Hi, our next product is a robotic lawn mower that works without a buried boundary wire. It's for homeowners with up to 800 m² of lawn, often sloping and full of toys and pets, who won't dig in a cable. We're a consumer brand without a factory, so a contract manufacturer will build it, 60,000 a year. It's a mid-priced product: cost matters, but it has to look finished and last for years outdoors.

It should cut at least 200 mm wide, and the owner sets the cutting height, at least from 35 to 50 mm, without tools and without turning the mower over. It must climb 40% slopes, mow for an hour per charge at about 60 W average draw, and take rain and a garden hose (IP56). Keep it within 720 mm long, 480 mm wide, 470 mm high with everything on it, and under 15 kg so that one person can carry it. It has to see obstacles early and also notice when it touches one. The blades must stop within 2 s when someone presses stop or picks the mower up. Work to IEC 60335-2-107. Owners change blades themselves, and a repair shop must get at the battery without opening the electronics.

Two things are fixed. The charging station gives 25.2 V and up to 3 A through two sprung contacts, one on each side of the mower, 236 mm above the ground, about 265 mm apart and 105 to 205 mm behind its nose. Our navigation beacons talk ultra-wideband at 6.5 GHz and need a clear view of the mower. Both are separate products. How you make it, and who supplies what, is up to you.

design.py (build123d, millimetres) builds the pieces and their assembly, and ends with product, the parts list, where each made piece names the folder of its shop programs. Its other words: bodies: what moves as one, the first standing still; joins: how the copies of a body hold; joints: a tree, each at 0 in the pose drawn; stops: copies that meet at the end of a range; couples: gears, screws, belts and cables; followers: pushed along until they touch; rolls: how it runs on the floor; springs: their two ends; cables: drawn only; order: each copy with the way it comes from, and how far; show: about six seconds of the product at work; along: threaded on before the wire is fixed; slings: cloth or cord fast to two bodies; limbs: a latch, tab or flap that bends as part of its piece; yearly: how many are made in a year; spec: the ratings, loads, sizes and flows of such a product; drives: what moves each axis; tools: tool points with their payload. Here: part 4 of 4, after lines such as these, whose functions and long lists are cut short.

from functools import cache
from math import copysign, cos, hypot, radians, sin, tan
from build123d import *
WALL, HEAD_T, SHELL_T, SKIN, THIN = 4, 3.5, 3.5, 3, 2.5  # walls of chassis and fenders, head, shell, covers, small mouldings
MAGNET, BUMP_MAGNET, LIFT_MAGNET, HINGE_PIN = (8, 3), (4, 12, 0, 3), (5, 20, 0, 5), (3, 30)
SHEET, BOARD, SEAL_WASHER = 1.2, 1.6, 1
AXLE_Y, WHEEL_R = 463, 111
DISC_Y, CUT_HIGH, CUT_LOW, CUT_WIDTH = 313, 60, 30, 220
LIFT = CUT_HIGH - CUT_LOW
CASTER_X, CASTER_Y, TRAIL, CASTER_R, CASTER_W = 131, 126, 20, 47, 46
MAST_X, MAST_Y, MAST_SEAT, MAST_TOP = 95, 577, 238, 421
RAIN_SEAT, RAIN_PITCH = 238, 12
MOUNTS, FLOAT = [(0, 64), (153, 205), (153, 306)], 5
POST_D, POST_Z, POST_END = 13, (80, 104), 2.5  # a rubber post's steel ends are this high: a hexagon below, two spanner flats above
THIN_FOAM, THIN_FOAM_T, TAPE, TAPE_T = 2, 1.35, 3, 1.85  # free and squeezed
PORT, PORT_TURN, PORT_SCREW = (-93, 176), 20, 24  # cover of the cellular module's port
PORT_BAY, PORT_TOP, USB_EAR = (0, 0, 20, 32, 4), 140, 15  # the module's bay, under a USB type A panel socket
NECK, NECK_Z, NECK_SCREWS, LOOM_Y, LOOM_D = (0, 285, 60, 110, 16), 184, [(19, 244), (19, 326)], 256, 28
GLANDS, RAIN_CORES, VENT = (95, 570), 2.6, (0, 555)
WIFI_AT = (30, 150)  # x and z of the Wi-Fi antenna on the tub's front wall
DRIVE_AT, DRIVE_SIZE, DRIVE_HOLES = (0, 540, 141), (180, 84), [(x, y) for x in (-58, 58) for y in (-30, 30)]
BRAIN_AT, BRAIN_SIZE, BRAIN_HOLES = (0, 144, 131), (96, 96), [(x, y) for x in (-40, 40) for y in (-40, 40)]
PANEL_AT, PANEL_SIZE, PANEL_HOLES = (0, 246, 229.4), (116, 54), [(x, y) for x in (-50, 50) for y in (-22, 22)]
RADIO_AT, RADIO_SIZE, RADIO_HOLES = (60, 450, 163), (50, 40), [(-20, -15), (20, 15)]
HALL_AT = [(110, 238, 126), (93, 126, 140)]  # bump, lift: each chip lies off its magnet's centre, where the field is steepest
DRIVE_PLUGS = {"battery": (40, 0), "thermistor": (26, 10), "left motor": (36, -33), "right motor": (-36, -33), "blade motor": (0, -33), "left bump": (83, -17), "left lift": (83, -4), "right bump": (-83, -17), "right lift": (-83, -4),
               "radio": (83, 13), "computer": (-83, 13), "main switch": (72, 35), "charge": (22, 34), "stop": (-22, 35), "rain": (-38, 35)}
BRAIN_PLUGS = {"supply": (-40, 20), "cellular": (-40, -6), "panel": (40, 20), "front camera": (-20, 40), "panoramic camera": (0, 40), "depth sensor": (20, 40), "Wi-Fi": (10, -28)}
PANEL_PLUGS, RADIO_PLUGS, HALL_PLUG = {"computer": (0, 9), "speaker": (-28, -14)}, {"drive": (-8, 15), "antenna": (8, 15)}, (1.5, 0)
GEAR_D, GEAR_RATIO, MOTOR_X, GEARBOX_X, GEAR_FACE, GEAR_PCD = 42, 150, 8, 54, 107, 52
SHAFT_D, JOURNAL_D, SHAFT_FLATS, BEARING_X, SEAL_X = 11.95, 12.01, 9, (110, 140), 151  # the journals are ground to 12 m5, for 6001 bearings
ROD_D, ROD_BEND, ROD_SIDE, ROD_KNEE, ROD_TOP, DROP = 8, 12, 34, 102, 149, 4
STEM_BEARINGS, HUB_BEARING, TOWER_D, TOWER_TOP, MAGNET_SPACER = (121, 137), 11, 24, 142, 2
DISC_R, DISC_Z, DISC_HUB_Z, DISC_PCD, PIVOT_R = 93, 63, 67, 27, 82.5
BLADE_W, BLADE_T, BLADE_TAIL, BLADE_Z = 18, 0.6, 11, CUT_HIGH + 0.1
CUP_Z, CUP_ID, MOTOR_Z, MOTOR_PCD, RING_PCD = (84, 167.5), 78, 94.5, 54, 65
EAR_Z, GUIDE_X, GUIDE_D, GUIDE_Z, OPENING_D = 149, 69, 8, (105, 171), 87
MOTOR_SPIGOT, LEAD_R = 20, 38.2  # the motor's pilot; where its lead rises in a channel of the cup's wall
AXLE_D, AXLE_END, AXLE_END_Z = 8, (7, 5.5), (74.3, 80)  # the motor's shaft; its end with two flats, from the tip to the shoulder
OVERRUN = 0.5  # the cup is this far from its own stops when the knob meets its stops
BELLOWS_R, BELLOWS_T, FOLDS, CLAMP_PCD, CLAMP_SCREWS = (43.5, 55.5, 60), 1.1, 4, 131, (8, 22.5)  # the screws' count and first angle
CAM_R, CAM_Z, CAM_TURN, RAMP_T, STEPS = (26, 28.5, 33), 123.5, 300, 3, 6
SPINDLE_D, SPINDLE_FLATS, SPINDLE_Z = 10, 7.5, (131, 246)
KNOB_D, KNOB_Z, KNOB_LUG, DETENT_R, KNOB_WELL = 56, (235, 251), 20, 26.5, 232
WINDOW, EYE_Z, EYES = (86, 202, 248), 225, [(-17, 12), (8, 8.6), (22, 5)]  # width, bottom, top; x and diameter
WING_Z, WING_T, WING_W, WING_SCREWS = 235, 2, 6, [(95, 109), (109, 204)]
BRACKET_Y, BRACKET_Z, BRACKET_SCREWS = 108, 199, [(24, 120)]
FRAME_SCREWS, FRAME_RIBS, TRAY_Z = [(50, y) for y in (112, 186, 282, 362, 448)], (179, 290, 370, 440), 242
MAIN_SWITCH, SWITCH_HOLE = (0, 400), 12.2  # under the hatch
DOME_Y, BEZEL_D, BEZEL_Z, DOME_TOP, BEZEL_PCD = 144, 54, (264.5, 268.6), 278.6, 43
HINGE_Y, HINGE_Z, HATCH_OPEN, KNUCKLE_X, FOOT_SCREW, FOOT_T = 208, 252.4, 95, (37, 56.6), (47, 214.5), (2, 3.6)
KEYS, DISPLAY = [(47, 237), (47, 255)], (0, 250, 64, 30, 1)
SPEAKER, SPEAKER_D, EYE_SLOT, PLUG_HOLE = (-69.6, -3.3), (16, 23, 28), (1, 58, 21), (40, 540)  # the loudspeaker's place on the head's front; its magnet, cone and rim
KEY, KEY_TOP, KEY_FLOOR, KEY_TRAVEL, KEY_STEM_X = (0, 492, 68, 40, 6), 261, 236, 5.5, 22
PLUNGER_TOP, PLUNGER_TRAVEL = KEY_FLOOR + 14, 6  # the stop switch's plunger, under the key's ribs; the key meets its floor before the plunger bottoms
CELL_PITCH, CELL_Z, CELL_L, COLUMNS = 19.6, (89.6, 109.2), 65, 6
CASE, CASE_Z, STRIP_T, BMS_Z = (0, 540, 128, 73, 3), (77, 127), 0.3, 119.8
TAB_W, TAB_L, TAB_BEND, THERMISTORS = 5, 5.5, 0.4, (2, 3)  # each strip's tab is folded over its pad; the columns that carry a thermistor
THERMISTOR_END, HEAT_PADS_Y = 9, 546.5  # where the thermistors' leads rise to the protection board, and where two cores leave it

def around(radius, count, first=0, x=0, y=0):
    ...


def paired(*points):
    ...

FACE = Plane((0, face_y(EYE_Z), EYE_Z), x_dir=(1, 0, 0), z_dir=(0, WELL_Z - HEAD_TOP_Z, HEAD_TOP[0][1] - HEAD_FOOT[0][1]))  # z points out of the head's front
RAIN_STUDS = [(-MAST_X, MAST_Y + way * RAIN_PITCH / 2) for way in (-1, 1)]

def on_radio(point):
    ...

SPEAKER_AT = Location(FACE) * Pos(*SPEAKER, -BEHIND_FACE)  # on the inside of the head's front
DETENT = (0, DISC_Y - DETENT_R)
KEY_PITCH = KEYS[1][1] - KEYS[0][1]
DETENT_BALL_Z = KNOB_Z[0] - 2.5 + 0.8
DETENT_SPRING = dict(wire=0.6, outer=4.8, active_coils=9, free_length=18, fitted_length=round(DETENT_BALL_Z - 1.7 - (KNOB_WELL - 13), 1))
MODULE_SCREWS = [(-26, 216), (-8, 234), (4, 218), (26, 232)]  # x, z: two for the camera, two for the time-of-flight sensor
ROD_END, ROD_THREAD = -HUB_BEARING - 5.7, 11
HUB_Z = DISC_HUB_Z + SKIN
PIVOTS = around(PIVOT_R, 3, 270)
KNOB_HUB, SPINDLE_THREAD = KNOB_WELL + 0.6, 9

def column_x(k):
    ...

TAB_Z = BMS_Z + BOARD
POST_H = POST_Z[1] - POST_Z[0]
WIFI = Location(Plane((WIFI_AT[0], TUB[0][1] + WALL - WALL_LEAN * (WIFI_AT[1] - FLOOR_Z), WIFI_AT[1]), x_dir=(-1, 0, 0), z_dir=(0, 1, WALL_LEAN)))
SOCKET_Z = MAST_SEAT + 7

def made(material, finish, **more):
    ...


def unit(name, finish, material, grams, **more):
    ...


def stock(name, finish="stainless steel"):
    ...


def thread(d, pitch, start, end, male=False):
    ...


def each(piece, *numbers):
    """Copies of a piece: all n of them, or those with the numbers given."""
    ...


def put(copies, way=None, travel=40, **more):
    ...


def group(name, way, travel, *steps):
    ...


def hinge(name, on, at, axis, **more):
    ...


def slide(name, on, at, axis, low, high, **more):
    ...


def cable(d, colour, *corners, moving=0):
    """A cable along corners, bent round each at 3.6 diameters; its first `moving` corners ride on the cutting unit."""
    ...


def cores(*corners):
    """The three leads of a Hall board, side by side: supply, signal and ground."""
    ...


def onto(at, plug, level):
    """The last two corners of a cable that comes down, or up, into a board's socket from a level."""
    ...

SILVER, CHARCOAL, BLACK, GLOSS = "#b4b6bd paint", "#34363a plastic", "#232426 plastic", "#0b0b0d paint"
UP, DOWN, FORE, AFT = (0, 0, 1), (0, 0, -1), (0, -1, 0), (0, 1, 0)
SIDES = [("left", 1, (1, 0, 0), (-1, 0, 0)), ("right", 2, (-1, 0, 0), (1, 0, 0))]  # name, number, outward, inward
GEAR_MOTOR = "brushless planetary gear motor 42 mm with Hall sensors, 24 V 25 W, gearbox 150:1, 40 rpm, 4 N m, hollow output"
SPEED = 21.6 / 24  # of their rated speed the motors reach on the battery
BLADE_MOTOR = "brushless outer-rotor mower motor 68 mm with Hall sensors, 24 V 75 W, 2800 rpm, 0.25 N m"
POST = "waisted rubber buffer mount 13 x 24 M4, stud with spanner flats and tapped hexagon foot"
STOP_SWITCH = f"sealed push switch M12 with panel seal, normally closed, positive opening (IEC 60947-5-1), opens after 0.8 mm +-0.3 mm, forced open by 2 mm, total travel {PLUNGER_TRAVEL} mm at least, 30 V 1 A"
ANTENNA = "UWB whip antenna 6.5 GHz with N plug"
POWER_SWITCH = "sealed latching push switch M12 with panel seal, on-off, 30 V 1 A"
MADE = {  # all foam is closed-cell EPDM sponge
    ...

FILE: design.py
    **{f"{name.title()} caster rod": made("stainless steel 304", "stainless steel", threads=[thread(4, 0.7, (0, 0, ROD_TOP), (0, 0, ROD_TOP - ROD_THREAD)), thread(4, 0.7, (out[0] * ROD_END, TRAIL, CASTER_R), (out[0] * (ROD_END + ROD_THREAD), TRAIL, CASTER_R))]) for name, _, out, _ in SIDES},
    "Rod collar": made("stainless steel 304", "stainless steel"), "Caster half": made("PP-GF30", BLACK), "Caster cap": made("TPE", "#232426 rubber"), "Dust cap": made("TPE", "black rubber"),
    "Motor cup": made("PA6-GF30", CHARCOAL), "Bridge": made("PA6-GF30", CHARCOAL), "Lift cam": made("acetal (POM)", "white plastic"), "Knob": made("ASA", "#8b8e94 plastic"),
    "Spindle": made("stainless steel 303", "stainless steel", threads=[thread(4, 0.7, (0, 0, z), (0, 0, z + way * SPINDLE_THREAD)) for z, way in zip(SPINDLE_Z, (1, -1))]),
    "Detent spring": made("stainless steel 304", "stainless steel"), "Key spring": made("stainless steel 304", "stainless steel"),
    "Bellows": made("rubber EPDM", "black rubber"), "Clamp ring": made("PA6-GF30", CHARCOAL), "Guard carrier": made("PA6-GF30", CHARCOAL), "Guard": made("PP-GF30", CHARCOAL),
    "Disc hub": made("aluminium 6061-T6", "aluminium", threads=[thread(3, 0.5, (x, y, HUB_Z), (x, y, HUB_Z + 5)) for x, y in around(DISC_PCD / 2, 3, 270)]),
    "Disc": made("PA6-GF30", "#3c3d40 plastic"), "Blade": made("stainless steel 420", "stainless steel"),
    "Blade screw": made("stainless steel 304", "stainless steel", threads=[thread(4, 0.7, (0, 0, -0.7), (0, 0, -7), True)]),
    "Bumper": made("PP", CHARCOAL), "Comb": made("PP", CHARCOAL), "Skirt": made("PP", CHARCOAL),
    "Shell": made("ASA", SILVER), "Collar": made("ASA", GLOSS), "Antenna base": made("ASA", BLACK), "Rain holder": made("ASA", BLACK),  # shell and top frame are black inside, where they aren't painted
    "Head": made("PC-ABS", GLOSS), "Front window": made("PC", "#17181b plastic"), "Lens gasket": made("rubber EPDM", "black rubber"), "Display gasket": made("foam", "black foam"),
    "Speaker gasket": made("foam", "black foam"), "Speaker bracket": made("galvanised steel DX51D", "zinc steel"), "Sensor bracket": made("galvanised steel DX51D", "zinc steel"), "Charging wing": made("brass C260", "nickel"),
    "Top frame": made("ASA", SILVER), "Top panel": made("PC", BLACK), "Hatch": made("PC", BLACK), "Pane": made("PC", "clear"),
    "Bezel": made("PC", BLACK), "Keypad": made("silicone", "grey rubber"), "Stop key": made("ASA", "#d8232f plastic"),
}
BOUGHT = {  # machine screws on the disc and its hub, the casters, the spindle and the bumper have a locking patch
    **{name: stock("TAPPING 2.9x9.5") for name in ("Board screw", "Carrier screw", "Radio screw", "Bracket screw", "Wing screw", "Panel screw", "Magnet screw", "Clip screw", "Hinge screw")},
    **{name: stock("TAPPING 2.9x13") for name in ("Gear motor screw", "Camera screw", "Port screw", "Socket screw")},
    **{name: stock("TAPPING 3.5x13") for name in ("Bridge screw", "Clamp screw", "Guard screw", "Comb screw", "Frame screw", "Key screw", "Skirt tab screw")}, "Neck screw": stock("TAPPING 3.5x19"),
    **{name: stock("TAPPING 3.5x16") for name in ("Lid screw", "Skirt screw", "Sink screw", "Tail screw", "Rim screw")}, "Housing screw": stock("TAPPING 4.2x16"), "Head screw": stock("TAPPING 4.2x25"),
    "Door screw": stock("ISO7045 M3x8"), "Blade motor screw": stock("ISO7045 M4x8"), "Module screw": stock("ISO7045 M2x6"), "Module washer": stock("ISO7089 M2"),
    "Hub screw": stock("ISO7380 M3x8"), "Hub washer": unit("large washer ISO 7093 M3, 3.2 x 9 x 0.8", "stainless steel", "stainless steel 304", 0.35),
    "Stem screw": stock("ISO7380 M4x16"), "Caster screw": stock("ISO7380 M4x10"), "Spindle screw": stock("ISO7380 M4x10"), "Post screw": stock("ISO7380 M4x10"),
    "Disc screw": stock("ISO7380 M3x8"), "Rain stud": stock("ISO7380 M3x12"), "Rain nut": stock("ISO10511 M3"), "Wheel nut": stock("ISO7040 M8"),
    "Door insert": stock("INSERT M3x5", "brass"), "Mount insert": stock("INSERT M4x8", "brass"), "Blade insert": stock("INSERT M4x8", "brass"),
    "Spindle clip": stock("DIN6799 8"), "Hinge pin": stock("ISO2338 3x30"), "Detent ball": stock("BALL 5"),
    **{f"{place} bearing {ring_name}": unit(f"sealed ball bearing {size}", "steel", "bearing steel 100Cr6", grams * share) for place, size, grams in (("Wheel", "6001-2RS, 12 x 28 x 8", 21), ("Stem", "6800-2RS, 10 x 19 x 5", 5), ("Caster", "698-2RS, 8 x 19 x 6", 7))
       for ring_name, share in (("inner", 0.3), ("outer", 0.7))},
    "Housing O-ring": stock("ORING 61.5x2.5", "black rubber"), "Camera O-ring": stock("ORING 31x2", "black rubber"), "Spindle O-ring": stock("ORING 9.6x2", "black rubber"),
    "Key drain O-ring": stock("ORING 18.6x2", "black rubber"), "Well drain O-ring": stock("ORING 6.6x2", "black rubber"), "Latch magnet": stock("MAGNET 8x3", "nickel"),
    **{name: unit("bonded seal M4, 4.5 x 7 x 1, nitrile", "stainless steel", "stainless steel 304", 0.15) for name in ("Head screw seal", "Motor screw seal")},
    "Frame screw seal": unit("bonded seal M3.5, 4.1 x 7.2 x 1, nitrile", "stainless steel", "stainless steel 304", 0.2),
    "Head seal": unit("self-adhesive closed-cell foam sealing tape 3 x 3", "black foam", "foam", 1.8), "Lead clip": unit("nylon P-clip for a 4 mm cable", "white plastic", "PA6", 0.3),
    "Follower pin": unit("round head grooved pin ISO 8746 4 x 20", "stainless steel", "stainless steel 304", 2.4), "Magnet spacer": unit("aluminium round spacer M4 x 2, plain, outside 8", "aluminium", "aluminium", 0.2),
    "Cell": unit("lithium-ion 18650 in its nickel-plated steel can, 3.6 V 2.0 Ah, 10 A", "#3f8f5a plastic", "steel DC01", 45),
    "Cell thermistor": unit("film thermistor NTC 10k, 20 x 4 x 0.5, with leads", "#c98a2b plastic", "PET", 0.05),
    "Wheel washer": unit("large washer ISO 7093 M8, 8.4 x 24 x 2", "stainless steel", "stainless steel 304", 6),
    **{name: unit("large washer ISO 7093 M4, 4.3 x 12 x 1", "stainless steel", "stainless steel 304", 0.8) for name in ("Rod washer", "Key washer")},
    "Stem bush": unit("flanged plain bush 8 x 10 x 25, dry-running polymer", "white plastic", "acetal (POM)", 1.1),
    "Stem spacer": unit("spacer sleeve 10.2 x 13 x 11", "stainless steel", "stainless steel 304", 4.4), "Caster spacer": unit("spacer sleeve 8.2 x 11 x 22", "stainless steel", "stainless steel 304", 7.3),
    **{name: unit(f"ring magnet {outside} x {bore} x {high}, magnetised along, neodymium", "nickel", "neodymium magnet", grams) for name, (bore, outside, _, high), grams in (("Lift magnet", LIFT_MAGNET, 11), ("Bump magnet", BUMP_MAGNET, 2.3))},
    "Guide rod": unit("hardened ground stainless shaft 8 h6 x 66", "stainless steel", "stainless steel 420", 26), "Guide bush": unit("sintered bronze bush 8 x 12 x 16", "bronze", "sintered bronze", 7),
    "Wheel seal": unit("rotary shaft seal 12 x 22 x 7, type AS, nbr", "black rubber", "rubber", 4.1), "Blade seal": unit("rotary shaft seal 8 x 22 x 7, type A, nbr", "black rubber", "rubber", 4.5),
    "Gear motor case": unit(GEAR_MOTOR, "steel", "steel", 560), "Gear motor rotor": unit(GEAR_MOTOR, "steel", "steel", 100), "Gear motor output": unit(GEAR_MOTOR, "steel", "steel", 90),
    "Blade motor stator": unit(BLADE_MOTOR, "copper", "steel", 190, threads=[thread(4, 0.7, (x, y, MOTOR_Z), (x, y, MOTOR_Z + 6)) for x, y in around(MOTOR_PCD / 2, 4)]),
    "Blade motor rotor": unit(BLADE_MOTOR, "zinc steel", "steel", 140, threads=[thread(3, 0.5, (0, 0, AXLE_END_Z[0]), (0, 0, AXLE_END_Z[0] + 9))]),
    "Post stud": unit(POST, "zinc steel", "steel", 2.2, threads=[thread(4, 0.7, (0, 0, POST_H), (0, 0, POST_H + 7), True)]), "Post rubber": unit(POST, "black rubber", "rubber", 2.3),
    "Post foot": unit(POST, "zinc steel", "steel", 2.2, threads=[thread(4, 0.7, (0, 0, 0), (0, 0, 6.8))]),
    "Mount plug": unit("soft hole plug for 13 mm, flat head 16.5", "#34363a rubber", "TPE", 0.5), "Column plug": unit("soft hole plug for 8 mm, flat head 11", "#232426 rubber", "TPE", 0.2),
    "Coax grommet": unit("slit rubber sealing grommet for an 8 mm hole and a 1.4 mm cable, 4 mm panel", "black rubber", "rubber", 0.5), "Rain grommet": unit("slit rubber sealing grommet for an 8 mm hole and two 1 mm wires, 4 mm panel", "black rubber", "rubber", 0.5),
    "Vent": unit("push-in rubber vent with membrane for an 8 mm hole", "black rubber", "rubber", 0.7),
    "Module socket": unit("USB type A panel socket with lead, 5 V 1 A", BLACK, "PVC", 9), "Wi-Fi antenna": unit("self-adhesive film antenna 2.4 GHz, 40 x 10, with 1.13 mm U.FL lead", BLACK, "PET", 0.6),
    "Thermal pad": unit("thermal pad 34 x 34 x 2, 5 W/mK", "#7fa6c9 rubber", "silicone", 7),
    "Vision processor": unit("system-on-module with vision processor, Wi-Fi and Bluetooth, 40 x 40, 5 V 6 W", "tin", "FR4", 16),
    "Front camera": unit("camera module 150 degrees, MIPI, sealed lens, 3.3 V 0.5 W", "#2a3550 plastic", "PC", 12, threads=[thread(2, 0.4, (x, BRACKET_Y, z), (x, BRACKET_Y - 6, z)) for x, z in MODULE_SCREWS[:2]]),
    "Depth sensor": unit("time-of-flight sensor module, sealed lenses, 3.3 V 1 W", "#3a3f4d plastic", "PC", 12, threads=[thread(2, 0.4, (x, BRACKET_Y, z), (x, BRACKET_Y - 6, z)) for x, z in MODULE_SCREWS[2:]]),
    "Panoramic camera": unit("fisheye camera module 360 degrees, MIPI, 3.3 V 0.6 W", "#3a3c42 plastic", "aluminium", 60), "Dome": unit("optical glass dome 42 x 11", "clear", "glass", 7),
    "Display": unit("graphic LCD module 64 x 30, I2C, 3.3 V", "#1c2a33 plastic", "glass", 18), "Speaker": unit("waterproof loudspeaker 28 x 5, IP67 at its front, 8 ohm, 0.5 W", BLACK, "steel", 6),
    "Stop switch": unit(STOP_SWITCH, BLACK, "PA6", 6, threads=[thread(12, 0.75, (0, 0, 0), (0, 0, -9), True)]), "Stop plunger": unit(STOP_SWITCH, "red plastic", "PA6", 1),
    "Main switch": unit(POWER_SWITCH, BLACK, "PA6", 6, threads=[thread(12, 0.75, (0, 0, 0), (0, 0, -9), True)]), "Main switch button": unit(POWER_SWITCH, BLACK, "PA6", 1),
    "Switch nut": unit("panel nut M12 x 0.75", "nickel", "brass", 1.2, threads=[thread(12, 0.75, (0, 0, 0), (0, 0, 2.5))]),
    "Antenna socket": unit("N bulkhead socket with 1.37 mm U.FL lead, sealed", "nickel", "brass", 38, threads=[thread(16, 1, (0, 0, 0), (0, 0, -17), True), thread(16, 1, (0, 0, 2.5), (0, 0, 16), True)]),
    "Socket nut": unit("panel nut of an N socket", "nickel", "brass", 3, threads=[thread(16, 1, (0, 0, 0), (0, 0, 3))]),
    "Antenna coupling": unit(ANTENNA, "aluminium", "brass", 55, threads=[thread(16, 1, (0, 0, 0), (0, 0, 15))]), "Antenna whip": unit(ANTENNA, "#232426 rubber", "TPE", 30),
    **{name: unit("ring terminal M3, bare", "tin", "copper", 0.6) for name in ("Rain terminal", "Wing terminal")},
}

bodies = {"frame": ["Tub-1"]}
joints, couples, stops, drives = [], [], [], []
joins = [
    *[[insert, "Tub-1", "press"] for insert in each("Door insert", 6) + each("Mount insert", 5)],  # all inserts are knurled and set with heat
    ["Vision processor-1", "Computing board-1", "solder"], ["Display-1", "Panel board-1", "solder"],
    *[[part, "Motor cup-1", "press"] for part in [*each("Follower pin", 2), *each("Guide bush", 2), "Blade seal-1"]],
    *[[insert, "Disc-1", "press"] for insert in each("Blade insert", 3)],
    *[[clip, "Spindle-1", "snap"] for clip in each("Spindle clip", 2)],
    *[[f"Cell bridge-{k + 1}", cell, "weld"] for k in range(COLUMNS - 1) for cell in each("Cell", *range(2 * k + 1, 2 * k + 5))],  # spot welds
    *[[f"Cell tab-{n}", f"Cell-{k}", "weld"] for n, cells in ((1, (1, 2)), (2, (11, 12))) for k in cells],
    *[[strip, "Protection board-1", "solder"] for strip in each("Cell bridge", 5) + each("Cell tab", 2)],
    *[[holder, "Battery case-1", "glue"] for holder in each("Cell holder", 2)], *[[cell, holder, "glue"] for cell in each("Cell", 12) for holder in each("Cell holder", 2)],
    *[[f"Cell thermistor-{n + 1}", f"Cell-{2 * k + 2}", "glue"] for n, k in enumerate(THERMISTORS)],
    ["Battery cover-1", "Battery case-1", "weld"], *[[pad, "Battery cover-1", "glue"] for pad in each("Battery pad", 2)], ["Neck gasket-1", "Lid-1", "glue"], ["Lid seal-1", "Lid-1", "glue"], ["Wi-Fi antenna-1", "Tub-1", "glue"],
    *[[plug, "Bumper-1", "press"] for plug in each("Mount plug", 5)], *[[plug, "Tub-1", "press"] for plug in each("Column plug", 14)],
    ["Collar-1", "Shell-1", "weld"], ["Dome-1", "Bezel-1", "glue"], ["Pane-1", "Hatch-1", "glue"], ["Pane-2", "Top frame-1", "glue"],  # plastics are welded ultrasonically
    ["Top panel-1", "Top frame-1", "glue"],  # tape under its front, which peels off once the hinge screws are out
    ["Bezel-1", "Top frame-1", "glue"], *[[wing, "Head-1", "glue"] for wing in each("Charging wing", 2)],  # a bead of sealant round the bezel's foot and in the wings' slots; screws hold them
    *[[part, "Head-1", "glue"] for part in ("Front window-1", "Head seal-1", "Speaker gasket-1")], ["Lens gasket-1", "Front window-1", "glue"],
    ["Latch magnet-1", "Top frame-1", "glue"], ["Latch magnet-2", "Hatch-1", "glue"], *[[pin, "Hatch-1", "snap"] for pin in each("Hinge pin", 2)], ["Display gasket-1", "Display-1", "glue"],
]
drive_steps, stem_steps, caster_steps, wheel_steps = [], [], [], []
for name, n, out, inward in SIDES:
    two, four = (2 * n - 1, 2 * n), tuple(range(4 * n - 3, 4 * n + 1))
    caster_rod_copy, x = f"{name.title()} caster rod-1", out[0] * CASTER_X
    bodies |= {
        f"{name} wheel": [*[f"{piece}-{n}" for piece in ("Wheel shaft", "Gear motor output", "Wheel", "Tread", "Wheel washer", "Wheel nut", "Hub cover")], *each("Wheel bearing inner", *two)],
        f"{name} rotor": [f"Gear motor rotor-{n}"],
        f"{name} swivel": [*each("Stem bearing inner", *two), f"Stem spacer-{n}", f"Stem bush-{n}"],
        f"{name} drop": [caster_rod_copy, *[f"{piece}-{n}" for piece in ("Magnet spacer", "Lift magnet", "Stem screw", "Caster spacer", "Caster screw")], *[copy for piece in ("Rod collar", "Rod washer", "Caster bearing inner") for copy in each(piece, *two)]],
        f"{name} caster": [*each("Caster half", *two), *each("Caster bearing outer", *two), f"Caster cap-{n}"]}
    joints += [
        hinge(f"{name} wheel", "frame", (out[0] * BEARING_X[1], AXLE_Y, WHEEL_R), (1, 0, 0)), hinge(f"{name} rotor", "frame", (out[0] * GEARBOX_X, AXLE_Y, WHEEL_R), (1, 0, 0)),
        hinge(f"{name} swivel", "frame", (x, CASTER_Y, STEM_BEARINGS[1]), UP), slide(f"{name} drop", f"{name} swivel", (x, CASTER_Y, STEM_BEARINGS[1]), UP, -DROP, 0, lifted=True, holds_by="load"),
        hinge(f"{name} caster", f"{name} drop", (x, CASTER_Y + TRAIL, CASTER_R), (1, 0, 0))]
    couples += [{"follows": f"{name} rotor", "drive": f"{name} wheel", "ratio": GEAR_RATIO, "between": [f"Gear motor rotor-{n}", f"Gear motor output-{n}"], "unit": True}]
    stops += [{"joint": f"{name} drop", "at": 0, "between": [f"Rod collar-{two[0]}", f"Stem bush-{n}"]}, {"joint": f"{name} drop", "at": -DROP, "between": [f"Rod washer-{two[0]}", f"Stem bush-{n}"]}]
    drives += [{"joint": f"{name} wheel", "by": [f"Gear motor case-{n}", f"Gear motor output-{n}"], "rated": 4, "peak": 6, "speed": round(240 * SPEED)}]
    joins += [
        *[[f"{piece}-{k}", host, "press"] for k in two for piece, host in (("Wheel bearing inner", f"Wheel shaft-{n}"), ("Wheel bearing outer", f"Drive housing-{n}"), ("Stem bearing outer", "Tub-1"), ("Stem bearing inner", f"Stem bush-{n}"), ("Caster bearing outer", f"Caster half-{k}"))],
        *[[collar, caster_rod_copy, "weld"] for collar in each("Rod collar", *two)],
        [f"Wheel seal-{n}", f"Drive housing-{n}", "press"], [f"Tread-{n}", f"Wheel-{n}", "overmould"], [f"Hub cover-{n}", f"Wheel-{n}", "snap"],
        [*each("Caster half", *two), "weld"], [f"Caster cap-{n}", f"Caster half-{two[1]}", "press"], [f"Dust cap-{n}", "Tub-1", "press"]]
    bearing = lambda place, k: [f"{place} bearing inner-{k}", f"{place} bearing outer-{k}"]
    drive_steps += [*group(
        f"{name} drive", out, 150, put(f"Drive housing-{n}"),
        *group(f"{name} shaft", inward, 95, put(f"Wheel shaft-{n}"), put(bearing("Wheel", two[0]), inward, 25), put(bearing("Wheel", two[1]), out, 70)),
        put(f"Wheel seal-{n}", out, 60), put([f"Gear motor {part}-{n}" for part in ("case", "rotor", "output")], inward, 30), put(each("Gear motor screw", *four), inward, 20), put(f"Housing O-ring-{n}", inward, 125)),
        put(each("Housing screw", *four), out, 25)]
    stem_steps += [
        put(bearing("Stem", two[0]), DOWN, 20), put(f"Stem spacer-{n}", UP, 25), put(bearing("Stem", two[1]), UP, 15), put(f"Stem bush-{n}", DOWN, 40),
        *group(f"{name} stem", DOWN, 50, put(caster_rod_copy), put(f"Rod collar-{two[0]}", UP, 40), put(f"Rod collar-{two[1]}", inward, 45)),
        put(f"Rod washer-{two[0]}", UP, 20), put(f"Magnet spacer-{n}", UP, 20), put(f"Lift magnet-{n}", UP, 20), put(f"Stem screw-{n}", UP, 30), put(f"Dust cap-{n}", UP, 25)]
    caster_steps += [
        *group(f"{name} caster wheel", inward, 50, put(f"Caster half-{two[0]}"), put(f"Caster half-{two[1]}", inward, 15), put(bearing("Caster", two[0]), out, 20), put(f"Caster spacer-{n}", inward, 45), put(bearing("Caster", two[1]), inward, 20)),
        put(f"Rod washer-{two[1]}", inward, 15), put(f"Caster screw-{n}", inward, 20), put(f"Caster cap-{n}", inward, 12)]
    wheel_steps += [*group(f"{name} road wheel", out, 70, put(f"Wheel-{n}"), put(f"Tread-{n}", out, 50)), put(f"Wheel washer-{n}", out, 30), put(f"Wheel nut-{n}", out, 30), put(f"Hub cover-{n}", out, 40)]

bodies |= {
    "height": ["Motor cup-1", *each("Guide bush", 2), "Blade motor stator-1", "Blade seal-1", *each("Motor screw seal", 4), *each("Blade motor screw", 4), *each("Follower pin", 2), "Lead clip-1", "Clip screw-1", "Guard carrier-1", *each("Carrier screw", 4), "Guard-1", *each("Guard screw", 4)],
    "disc": ["Blade motor rotor-1", "Disc hub-1", "Hub washer-1", "Hub screw-1", "Disc-1", *each("Disc screw", 3), *each("Blade insert", 3), *each("Blade screw", 3)],
    **{f"blade {k}": [f"Blade-{k}"] for k in (1, 2, 3)},
    "knob": ["Spindle-1", "Lift cam-1", "Knob-1", *each("Spindle screw", 2), *each("Spindle clip", 2)], "detent": ["Detent ball-1"],
    "bumper": ["Bumper-1", "Comb-1", *each("Comb screw", 4), *each("Bump magnet", 2), *each("Magnet screw", 2), *each("Post foot", 5), *each("Post screw", 5), *each("Mount plug", 5)], "sway": each("Post rubber", 5),
    "hatch": ["Hatch-1", "Pane-1", "Latch magnet-2", *each("Hinge pin", 2)], "stop": ["Stop key-1", *each("Key washer", 2), *each("Key screw", 2)], "plunger": ["Stop plunger-1"],
    "main switch": ["Main switch button-1"]}
joints += [
    hinge("knob", "frame", (0, DISC_Y, KNOB_WELL), UP, range=[0, CAM_TURN], holds_by=["Detent ball-1", "Knob-1"], after={"hatch": HATCH_OPEN}),
    slide("detent", "frame", (*DETENT, DETENT_BALL_Z), UP, -1, 0.1), slide("height", "frame", (0, DISC_Y, EAR_Z), UP, -LIFT - OVERRUN, OVERRUN),
    hinge("disc", "height", (0, DISC_Y, MOTOR_Z), UP), *[hinge(f"blade {k + 1}", "disc", (x, DISC_Y + y, BLADE_Z), UP) for k, (x, y) in enumerate(PIVOTS)],
    slide("sway", "frame", (*MOUNTS[0], POST_Z[1]), (1, 0, 0), -FLOAT, FLOAT), slide("bumper", "sway", (*MOUNTS[0], POST_Z[0]), AFT, -FLOAT, FLOAT),
    # two magnets hold the hatch shut, and its weight holds it open past the upright; forced further, it snaps off its pins
    hinge("hatch", "frame", (0, HINGE_Y, HINGE_Z), (1, 0, 0), range=[0, HATCH_OPEN], holds_by="hand"), slide("stop", "frame", (*KEY[:2], KEY_FLOOR), UP, -KEY_TRAVEL, 0),
    slide("plunger", "frame", (*KEY[:2], KEY_FLOOR), UP, -PLUNGER_TRAVEL, 0),
    slide("main switch", "frame", (*MAIN_SWITCH, TRAY_Z), UP, 0, 2, holds_by=["Main switch-1", "Main switch button-1"], after={"hatch": HATCH_OPEN})]
stops += [{"joint": joint, "at": at, "between": pair} for joint, ends, pairs in (
    ("knob", (0, CAM_TURN), [["Knob-1", "Top frame-1"]] * 2), ("height", (-LIFT - OVERRUN, OVERRUN), [["Motor cup-1", "Tub-1"], ["Motor cup-1", "Bridge-1"]]), *[(way, (-FLOAT, FLOAT), [["Bumper-1", "Tub-1"]] * 2) for way in ("sway", "bumper")],
    ("hatch", (0, HATCH_OPEN), [["Hatch-1", "Top frame-1"], ["Hatch-1", "Top panel-1"]]), ("stop", (-KEY_TRAVEL, 0), [["Stop key-1", "Top frame-1"], ["Key washer-1", "Top frame-1"]])) for at, pair in zip(ends, pairs)]
drives += [{"joint": "disc", "by": ["Blade motor stator-1", "Blade motor rotor-1"], "rated": 0.25, "peak": 0.5, "speed": round(16800 * SPEED)}]

order = [
    put("Tub-1"), put(each("Door insert", 6) + each("Mount insert", 5), DOWN, 20), put(each("Guide rod", 2), UP, 70),
    put("Sink gasket-1", DOWN), put("Heat sink-1", DOWN), put(each("Sink screw", 8), DOWN, 25), put("Port gasket-1", DOWN), put("Port cover-1", DOWN), put(each("Port screw", 2), DOWN, 20),
    put("Module socket-1", UP), put(each("Socket screw", 2), UP, 25), put("Wi-Fi antenna-1", path=[[0, 10, 0], [0, 0, 40]]),
    *drive_steps, *stem_steps,
    *group("lift", UP, 100, put("Motor cup-1"), put(each("Guide bush", 2), UP, 25), put("Blade seal-1", DOWN, 30), put(["Blade motor stator-1", "Blade motor rotor-1"], UP, 105), put(each("Motor screw seal", 4), DOWN, 30), put(each("Blade motor screw", 4), DOWN, 30),
           *group("cam", UP, 55, put("Spindle-1"), put("Lift cam-1", DOWN, 30), put("Spindle screw-1", DOWN, 20), put("Spindle clip-1", FORE, 20), put("Bridge-1", UP, 120), put("Spindle clip-2", FORE, 20)), put(each("Follower pin", 2), FORE, 30)),
    put(each("Bridge screw", 4), UP, 55), put(each("Lead clip", 2), UP), put(each("Clip screw", 2), UP, 25), put("Thermal pad-1", UP), *group("computer", UP, 40, put("Computing board-1"), put("Vision processor-1", DOWN, 10)),
    put(["Drive board-1", *each("Hall board", 4)], UP), put(each("Board screw", 12), UP, 25),
    put("Skirt-1", AFT, 80), put(each("Skirt screw", 2), DOWN, 25), put(each("Skirt tab screw", 2), UP, 60),

    # Lid, shell and head are built and wired as one. It is held 120 mm over the tub while its leads are plugged into the two boards, and is then lowered and screwed on from below.
    *group("upper unit", UP, 140, put("Lid-1"), put("Lid seal-1", DOWN, 25), put(["Vent-1", "Neck gasket-1"], UP, 15),
           *group("body", UP, 80, put("Shell-1"), put("Collar-1", UP, 70), put(["Antenna base-1", "Rain holder-1"], UP, 20), put(["Antenna socket-1", *each("Rain stud", 2)], UP, 60), put(each("Rain terminal", 2), DOWN, 15), put(["Socket nut-1", *each("Rain nut", 2)], DOWN, 20)),
           *group("sensor head", UP, 80, put("Head-1"), put("Front window-1", FORE, 15), put(["Lens gasket-1", "Speaker gasket-1"], AFT, 8),
                  {"group": "loudspeaker", "steps": [put("Speaker bracket-1"), put("Speaker-1", FACE.z_dir, 10)]}, put("@loudspeaker", path=[[0, 8, 0], [0, 0, 70]]),
                  put(["Front camera-1", "Depth sensor-1"], path=[[0, 12, 0], [0, 0, 70]]), put("Sensor bracket-1", path=[[0, 6, 0], [0, 0, 70]]), put(each("Bracket screw", 4), UP, 20), put(each("Module washer", 4), AFT, 12), put(each("Module screw", 4), AFT, 12),
                  put("Charging wing-1", (1, 0, 0), 50), put("Charging wing-2", (-1, 0, 0), 50), put(each("Wing terminal", 2), UP, 20), put(each("Wing screw", 4), UP, 20), put("Head seal-1", UP, 20),
                  *group("top", UP, 45, put("Top frame-1"), put("Bezel-1", UP, 30), put("Dome-1", UP, 15), put("Camera O-ring-1", DOWN, 20), put("Panoramic camera-1", DOWN, 50), put(each("Camera screw", 3), DOWN, 20), put("Pane-2", UP, 25),
                         put(each("Keypad", 2), DOWN, 20), *group("panel", DOWN, 25, put("Panel board-1"), put("Display-1", UP, 10), put("Display gasket-1", UP, 10)), put(each("Panel screw", 4), DOWN, 20),
                         put(["Stop switch-1", "Stop plunger-1"], UP, 40), put(["Main switch-1", "Main switch button-1"], UP, 40), put(each("Switch nut", 2), DOWN, 20),
                         put(each("Key spring", 2), UP, 30), put("Stop key-1", UP, 35), put(each("Key washer", 2), DOWN, 15), put(each("Key screw", 2), DOWN, 25), put("Latch magnet-1", UP, 15), put([*each("Key drain O-ring", 2), "Well drain O-ring-1"], DOWN, 20)),
                  put(each("Frame screw seal", 10), UP, 25), put(each("Frame screw", 10), UP, 25), put(each("Frame screw seal", *range(11, 21)), DOWN, 60), put(each("Tail screw", 2) + each("Rim screw", 8), DOWN, 65)),
           put(each("Head screw seal", 6), DOWN, 30), put(each("Head screw", 6) + each("Neck screw", 4), DOWN, 40), put(["Coax grommet-1", "Rain grommet-1", "Radio board-1"], DOWN, 25), put(each("Radio screw", 2), DOWN, 20)),
    put(each("Lid screw", 14), DOWN, 55), put(each("Column plug", 14), DOWN, 15),
    put("Spindle O-ring-1", UP, 30), put("Detent spring-1", UP, 40), put("Detent ball-1", UP, 30), put("Knob-1", UP, 30), put("Spindle screw-2", UP, 20),
    *group("hinge", UP, 45, put("Top panel-1"), put("Hinge pin-1", (1, 0, 0), 35), put("Hinge pin-2", (-1, 0, 0), 35)), put(each("Hinge screw", 2), UP, 25),
    *group("hatch unit", UP, 25, put("Hatch-1"), put("Pane-1", UP, 10), put("Latch magnet-2", DOWN, 10)), *caster_steps,
    put("Bellows-1", DOWN, 60), put("Clamp ring-1", DOWN, 60), put(each("Clamp screw", CLAMP_SCREWS[0]), DOWN, 25), put("Disc hub-1", DOWN, 25), put("Hub washer-1", DOWN, 15), put("Hub screw-1", DOWN, 20), put("Guard carrier-1", DOWN, 30), put(each("Carrier screw", 4), DOWN, 20),
    *[put([f"Post {part}-{k + 1}" for part in ("stud", "rubber", "foot")], DOWN, 20) for k in range(5)],
    *group("front", DOWN, 70, put("Bumper-1"), put(each("Bump magnet", 2), UP, 10), put(each("Magnet screw", 2), UP, 15), put("Comb-1", DOWN, 40), put(each("Comb screw", 4), DOWN, 25)),
    put(each("Post screw", 5), DOWN, 25), put(each("Mount plug", 5), DOWN, 15), put("Guard-1", DOWN, 40), put(each("Guard screw", 4), DOWN, 25),
    *group("battery", DOWN, 70, put("Battery case-1"),
           *group("cells", UP, 55, put("Cell holder-1"), put(each("Cell", 12), FORE, 70), put("Cell holder-2", AFT, 15), put(each("Cell thermistor", 2), UP, 10), put("Protection board-1", UP, 10),
                  put([*each("Cell bridge", 2, 4), *each("Cell tab", 2)], FORE, 10), put(each("Cell bridge", 1, 3, 5), AFT, 10)),
           put("Battery cover-1", UP, 10), put(each("Battery pad", 2), UP, 10)),
    put("Door gasket-1", DOWN), put("Battery door-1", DOWN), put(each("Door screw", 6), DOWN, 20),
    *wheel_steps, put(["Antenna coupling-1", "Antenna whip-1"], UP, 40),
    *group("cutter", DOWN, 25, put("Disc-1"), put(each("Blade insert", 3), DOWN, 15)), put(each("Disc screw", 3), DOWN, 15), put(each("Blade", 3), DOWN, 15), put(each("Blade screw", 3), DOWN, 15)]

# Rails
#   21.6 V, 4 Ah, 10 A (13 A for a second): twelve cells, through the protection board and its fuse, by the red and black battery leads and their plug to the drive board;
#     there through a fuse and a transistor, which the main switch turns on by its cable: switched off, nothing on the drive board draws current
#   25.2 V, 3 A: from the station, by the two charging wings and their leads, through a fuse, past a surge clamp, and through a shunt, the controller's charge transistor and a diode on the drive board
#   5 V, 2.4 A: step-down converter on the drive board, by three pairs of cores in the computer cable to the computing board, and on by the USB lead to the cellular module's socket
#   3.3 V, 0.3 A: regulator on the drive board (controller, stop latch, Hall sensors, radio)
#   3.3 V, 0.9 A: step-down converter on the computing board (cameras, and by the panel cable display, keys and amplifier)
# Loads and inputs
#   wheel motors: a three-phase driver each on the drive board, whose comparator limits it to 2.3 A, and a motor cable each with three phases and five Hall cores; the drivers brake them
#   blade motor: three half bridges on the drive board, which a shunt and a comparator limit to 8 A, and the blade motor cable with its loop for the cutting height
#   stop switch, normally closed: the stop cable; the shortest press clears a latch on the drive board. The controller brakes (the disc in 0.5 s), and whatever it does,
#     1 s later the blade's bridges lose their enable and the wheels' bridges can only brake, until the start key sets the latch again by a core of its own in the panel and computer cables
#   cell thermistors: one to the protection board's monitor; the other by two cores to the controller, which charges only from 0 to 45 C and ends the charge by its current
#   bump and lift sensors, rain studs, radio board: inputs of the drive board's controller, a cable each; the antenna by its coax to the radio board
#   front camera, panoramic camera, depth sensor, panel board, Wi-Fi antenna: the computing board, a cable each; the loudspeaker: the panel board's amplifier
LOOM_HIGH, LOOP_Y, RADIO_Z = 204, 100, RADIO_AT[2] - 1.8  # the level of the loom in the head; the service loops' reach; the level of the radio board's sockets
cables = [
    *[cable(2.4, colour, (PLUG_HOLE[0] + x, PLUG_HOLE[1], TAB_Z), (PLUG_HOLE[0] + x, PLUG_HOLE[1], z), (12, PLUG_HOLE[1], z), (12, 509, z), (PLUG_HOLE[0] - x, 509, 138.4 + (x - 2.5) / 2), (PLUG_HOLE[0] - x, PLUG_HOLE[1] - 3, 138.4))
      for x, z, colour in ((2.5, 134.6, "red"), (-2.5, 132, "black"))],  # long enough to unplug with the battery out of its bay
    *[cable(0.9, "yellow", (PLUG_HOLE[0] + k, HEAT_PADS_Y, TAB_Z), (PLUG_HOLE[0] + k, HEAT_PADS_Y, 129), (PLUG_HOLE[0] + k, 556 + k, 129), (12 - k, 556 + k, 129), (12 - k, 515 - k, 129), *onto(DRIVE_AT, (DRIVE_PLUGS["thermistor"][0] + k, DRIVE_PLUGS["thermistor"][1]), 129)) for k in (-1, 1)],
    *[cable(0.4, "white", (column_x(k) + x, CASE[1] + THERMISTOR_END, CELL_Z[1] + 9.6), (column_x(k) + x, CASE[1] + THERMISTOR_END, BMS_Z)) for k in THERMISTORS for x in (-1, 1)],
    cable(4, "black", (0, DISC_Y + LEAD_R, MOTOR_Z + 6), (0, DISC_Y + LEAD_R, 161), (0, 381, 161), (34, 400, 146), (0, 440, 146), (0, 470, 164), *onto(DRIVE_AT, DRIVE_PLUGS["blade motor"], 164), moving=3),
    cable(4, "grey", *onto(BRAIN_AT, BRAIN_PLUGS["supply"], 152)[::-1], (-94, 240, 144), (-96, 480, 146), (-108, 553, 162), *onto(DRIVE_AT, DRIVE_PLUGS["computer"], 162)),
    cable(3, "black", (*PORT, PORT_TOP + 15), (*PORT, 168), *onto(BRAIN_AT, BRAIN_PLUGS["cellular"], 168)),
    cable(1.13, "grey", WIFI.position + Vector(0, 0.5), (WIFI_AT[0], 88, WIFI_AT[1]), (10, 90, 140), *onto(BRAIN_AT, BRAIN_PLUGS["Wi-Fi"], 140)),
    cable(2.5, "grey", (*on_radio(RADIO_PLUGS["drive"]), RADIO_Z), (68, 510, RADIO_Z), (60, 588, RADIO_Z), (83, 588, RADIO_Z), *onto(DRIVE_AT, DRIVE_PLUGS["radio"], RADIO_Z)),
    cable(1.37, "black", (MAST_X, MAST_Y, SOCKET_Z - 22), (MAST_X, MAST_Y, 210), (30, 590, 208), (30, 556, 195), (*GLANDS, 195), (*GLANDS, 165), (52, 510, 165), (52, 485, RADIO_Z), (*on_radio(RADIO_PLUGS["antenna"]), RADIO_Z)),
    *[cable(1, colour, (x + 11, y, RAIN_SEAT - SHELL_T - 1.7), (x + 65, y, RAIN_SEAT - SHELL_T - 1.7), (x + 65, GLANDS[1] + way * RAIN_CORES / 2, 195), *[(-GLANDS[0], GLANDS[1] + way * RAIN_CORES / 2, z) for z in (195, 167.5 - way)],
            (-84, 490, 171 - way), (-70, 490, 171 - way), *onto(DRIVE_AT, (DRIVE_PLUGS["rain"][0] - way, DRIVE_PLUGS["rain"][1]), 171 - way))
      for (x, y), way, colour in zip(RAIN_STUDS, (-1, 1), ("blue", "white"))],
    cable(3, "yellow", (*KEY[:2], KEY_FLOOR - 16), (*KEY[:2], LOOM_HIGH), (-24, 400, LOOM_HIGH), (-30, 290, LOOM_HIGH), (-7, LOOM_Y + 5, LOOM_HIGH), (-7, LOOM_Y + 5, 164), (-90, 264, 164), (-90, 480, 164), (-50, 520, 166), *onto(DRIVE_AT, DRIVE_PLUGS["stop"], 160)),
    cable(3, "orange", (*MAIN_SWITCH, TRAY_Z - 16), (*MAIN_SWITCH, LOOM_HIGH), (18, 360, LOOM_HIGH), (18, 285, LOOM_HIGH), (7, LOOM_Y + 5, LOOM_HIGH), (7, LOOM_Y + 5, 164), (90, 264, 164), (90, 480, 164), (72, 520, 169), *onto(DRIVE_AT, DRIVE_PLUGS["main switch"], 169)),
    cable(4, "grey", *onto(PANEL_AT, PANEL_PLUGS["computer"], 213.5)[::-1], (0, 200, 213.5), (36, 200, 212), (36, LOOM_Y, 208.5), (0, LOOM_Y, 208.5), (0, LOOM_Y, 153), (70, 215, 153), (70, LOOP_Y, 153), (40, LOOP_Y, 153), *onto(BRAIN_AT, BRAIN_PLUGS["panel"], 153)),
    cable(2.5, "blue", (0, DOME_Y, TRAY_Z - SKIN - 15), (0, DOME_Y, 208), (-38, DOME_Y, 208), (-38, 222, 208), (0, LOOM_Y - 10, 208), (0, LOOM_Y - 10, 166), (0, LOOP_Y, 166), (0, LOOP_Y, 146), *onto(BRAIN_AT, BRAIN_PLUGS["panoramic camera"], 146)),
    *[cable(1, colour, (SPEAKER_AT * Pos(x, 0, -THIN_FOAM_T - 5)).position, (SPEAKER[0] + x, 135, 214), (SPEAKER[0] + x, 205 - x, 214), *onto(PANEL_AT, (PANEL_PLUGS["speaker"][0] + x, PANEL_PLUGS["speaker"][1]), 214 - x))
      for x, colour in ((0.7, "red"), (-0.7, "black"))]]
for (name, n, (s, _, _), _), module_x, module_plug in zip(SIDES, (15, -17), ("depth sensor", "front camera")):
    bump, lift = [(s * (x + HALL_PLUG[0]), y, z + BOARD + 1) for x, y, z in HALL_AT]
    wing_x, wing_y, wing_z = s * (WING_SCREWS[1][0] - 11), WING_SCREWS[1][1], WING_Z + WING_T + 1.7
    cables += [
        cable(4.5, "black", (s * 24, AXLE_Y, WHEEL_R + GEAR_D / 2), (s * 24, AXLE_Y, 166), *onto(DRIVE_AT, DRIVE_PLUGS[f"{name} motor"], 166)),
        *cores(bump, (*bump[:2], 150), (s * 103, 490, 152), *onto(DRIVE_AT, DRIVE_PLUGS[f"{name} bump"], 156)),
        *cores(lift, (*lift[:2], 161), (s * 108, 200, 157), (s * 109, 505, 157), *onto(DRIVE_AT, DRIVE_PLUGS[f"{name} lift"], 157)),
        cable(2.2, "red" if s > 0 else "black", (wing_x, wing_y, wing_z), (s * 80, wing_y, wing_z), (s * 72, 225, LOOM_HIGH), (s * 9.5, LOOM_Y - 2, LOOM_HIGH), (s * 9.5, LOOM_Y - 2, 159), (s * 90, 256, 159), (s * 91, 485, 158), (s * 55, 500, 170),
              *onto(DRIVE_AT, (DRIVE_PLUGS["charge"][0] + s * 2, DRIVE_PLUGS["charge"][1]), 170)),
        cable(2.5, "blue", (module_x, BRACKET_Y - 5, EYE_Z - 12), (module_x, BRACKET_Y - 5, 192.5), (s * 15, 140, 192.5), (s * 14, 165, 200), (s * 6, LOOM_Y - 8, 200), (s * 6, LOOM_Y - 8, 166), (s * 20, LOOP_Y, 166), (s * 20, LOOP_Y, 146), *onto(BRAIN_AT, BRAIN_PLUGS[module_plug], 146))]

product = {
    "name": "Wire-free robotic lawn mower", "yearly": 60000,
    "pieces": {**{name: {"folder": name.lower().replace(" ", "_"), **entry} for name, entry in MADE.items()}, **BOUGHT},
    "bodies": bodies, "joins": joins, "joints": joints, "stops": stops, "couples": couples, "drives": drives,
    # the cam's ramp runs between two pins: the upper one carries the weight, and the lower one stretches the bellows at the low cuts
    "followers": [{"joint": "height", "between": ["Follower pin-1", "Lift cam-1"], "toward": -1}, {"joint": "detent", "between": ["Detent ball-1", "Knob-1"], "toward": 1},
                  {"joint": "plunger", "between": ["Stop plunger-1", "Stop key-1"], "toward": 1}],
    "springs": [
        {"copy": "Detent spring-1", "from": ["frame", [*DETENT, KNOB_WELL - 13]], "to": ["detent", [*DETENT, KNOB_WELL - 13 + DETENT_SPRING["fitted_length"]]]},
        *[{"copy": f"Key spring-{k + 1}", "from": ["frame", [x, KEY[1], KEY_FLOOR]], "to": ["stop", [x, KEY[1], KEY_TOP - THIN]]} for k, x in enumerate((KEY_STEM_X, -KEY_STEM_X))],
        *[{"copy": f"Post rubber-{k + 1}", "from": ["frame", [x, y, POST_Z[1] - POST_END]], "to": ["bumper", [x, y, POST_Z[0] + POST_END]]} for k, (x, y) in enumerate(paired(*MOUNTS))]],
    "limbs": [{"name": f"key {2 * n + k + 1}", "of": f"Keypad-{n + 1}", "box": [[-4.6, way * KEY_PITCH / 2 - 4.6, PANEL_AT[2] + 5], [4.6, way * KEY_PITCH / 2 + 4.6, TRAY_Z + 3]],
               "at": [side * KEYS[k][0] - 6, KEYS[k][1], TRAY_Z - SKIN - 0.5], "axis": list(AFT), "range": [0, 7]} for n, side in enumerate((1, -1)) for k, way in enumerate((-1, 1))],
    "slings": [["Bellows-1", "frame", "height"]],
    "rolls": {"along": list(FORE), "wheels": [["left wheel", "Tread-1"], ["right wheel", "Tread-2"], ["left caster", *each("Caster half", 1, 2)], ["right caster", *each("Caster half", 3, 4)]]},
    "tools": [{"on": "Disc-1", "at": [0, DISC_Y, CUT_HIGH], "payload_kg": 0}],
    "cables": cables, "order": order,
    "show": [
        {"move": {"hatch": HATCH_OPEN}, "seconds": 0.8}, {"move": {"knob": CAM_TURN}, "seconds": 1.2}, {"move": {"hatch": 0}, "seconds": 0.6},
        {"move": {"roll": 600, "disc": -2880}, "seconds": 2.4, "steady": True}, {"move": {"bumper": FLOAT, "disc": -3240}, "seconds": 0.3},
        {"move": {"bumper": 0, "roll": 350, "left swivel": 180, "right swivel": -180, "disc": -4320}, "seconds": 1.2}, {"move": {"stop": -KEY_TRAVEL}, "seconds": 0.3}],
    "spec": {"size": [432, 650, 420], "grams": 13400, "volts": 21.6, "watts": 60, "ip": 56},
}
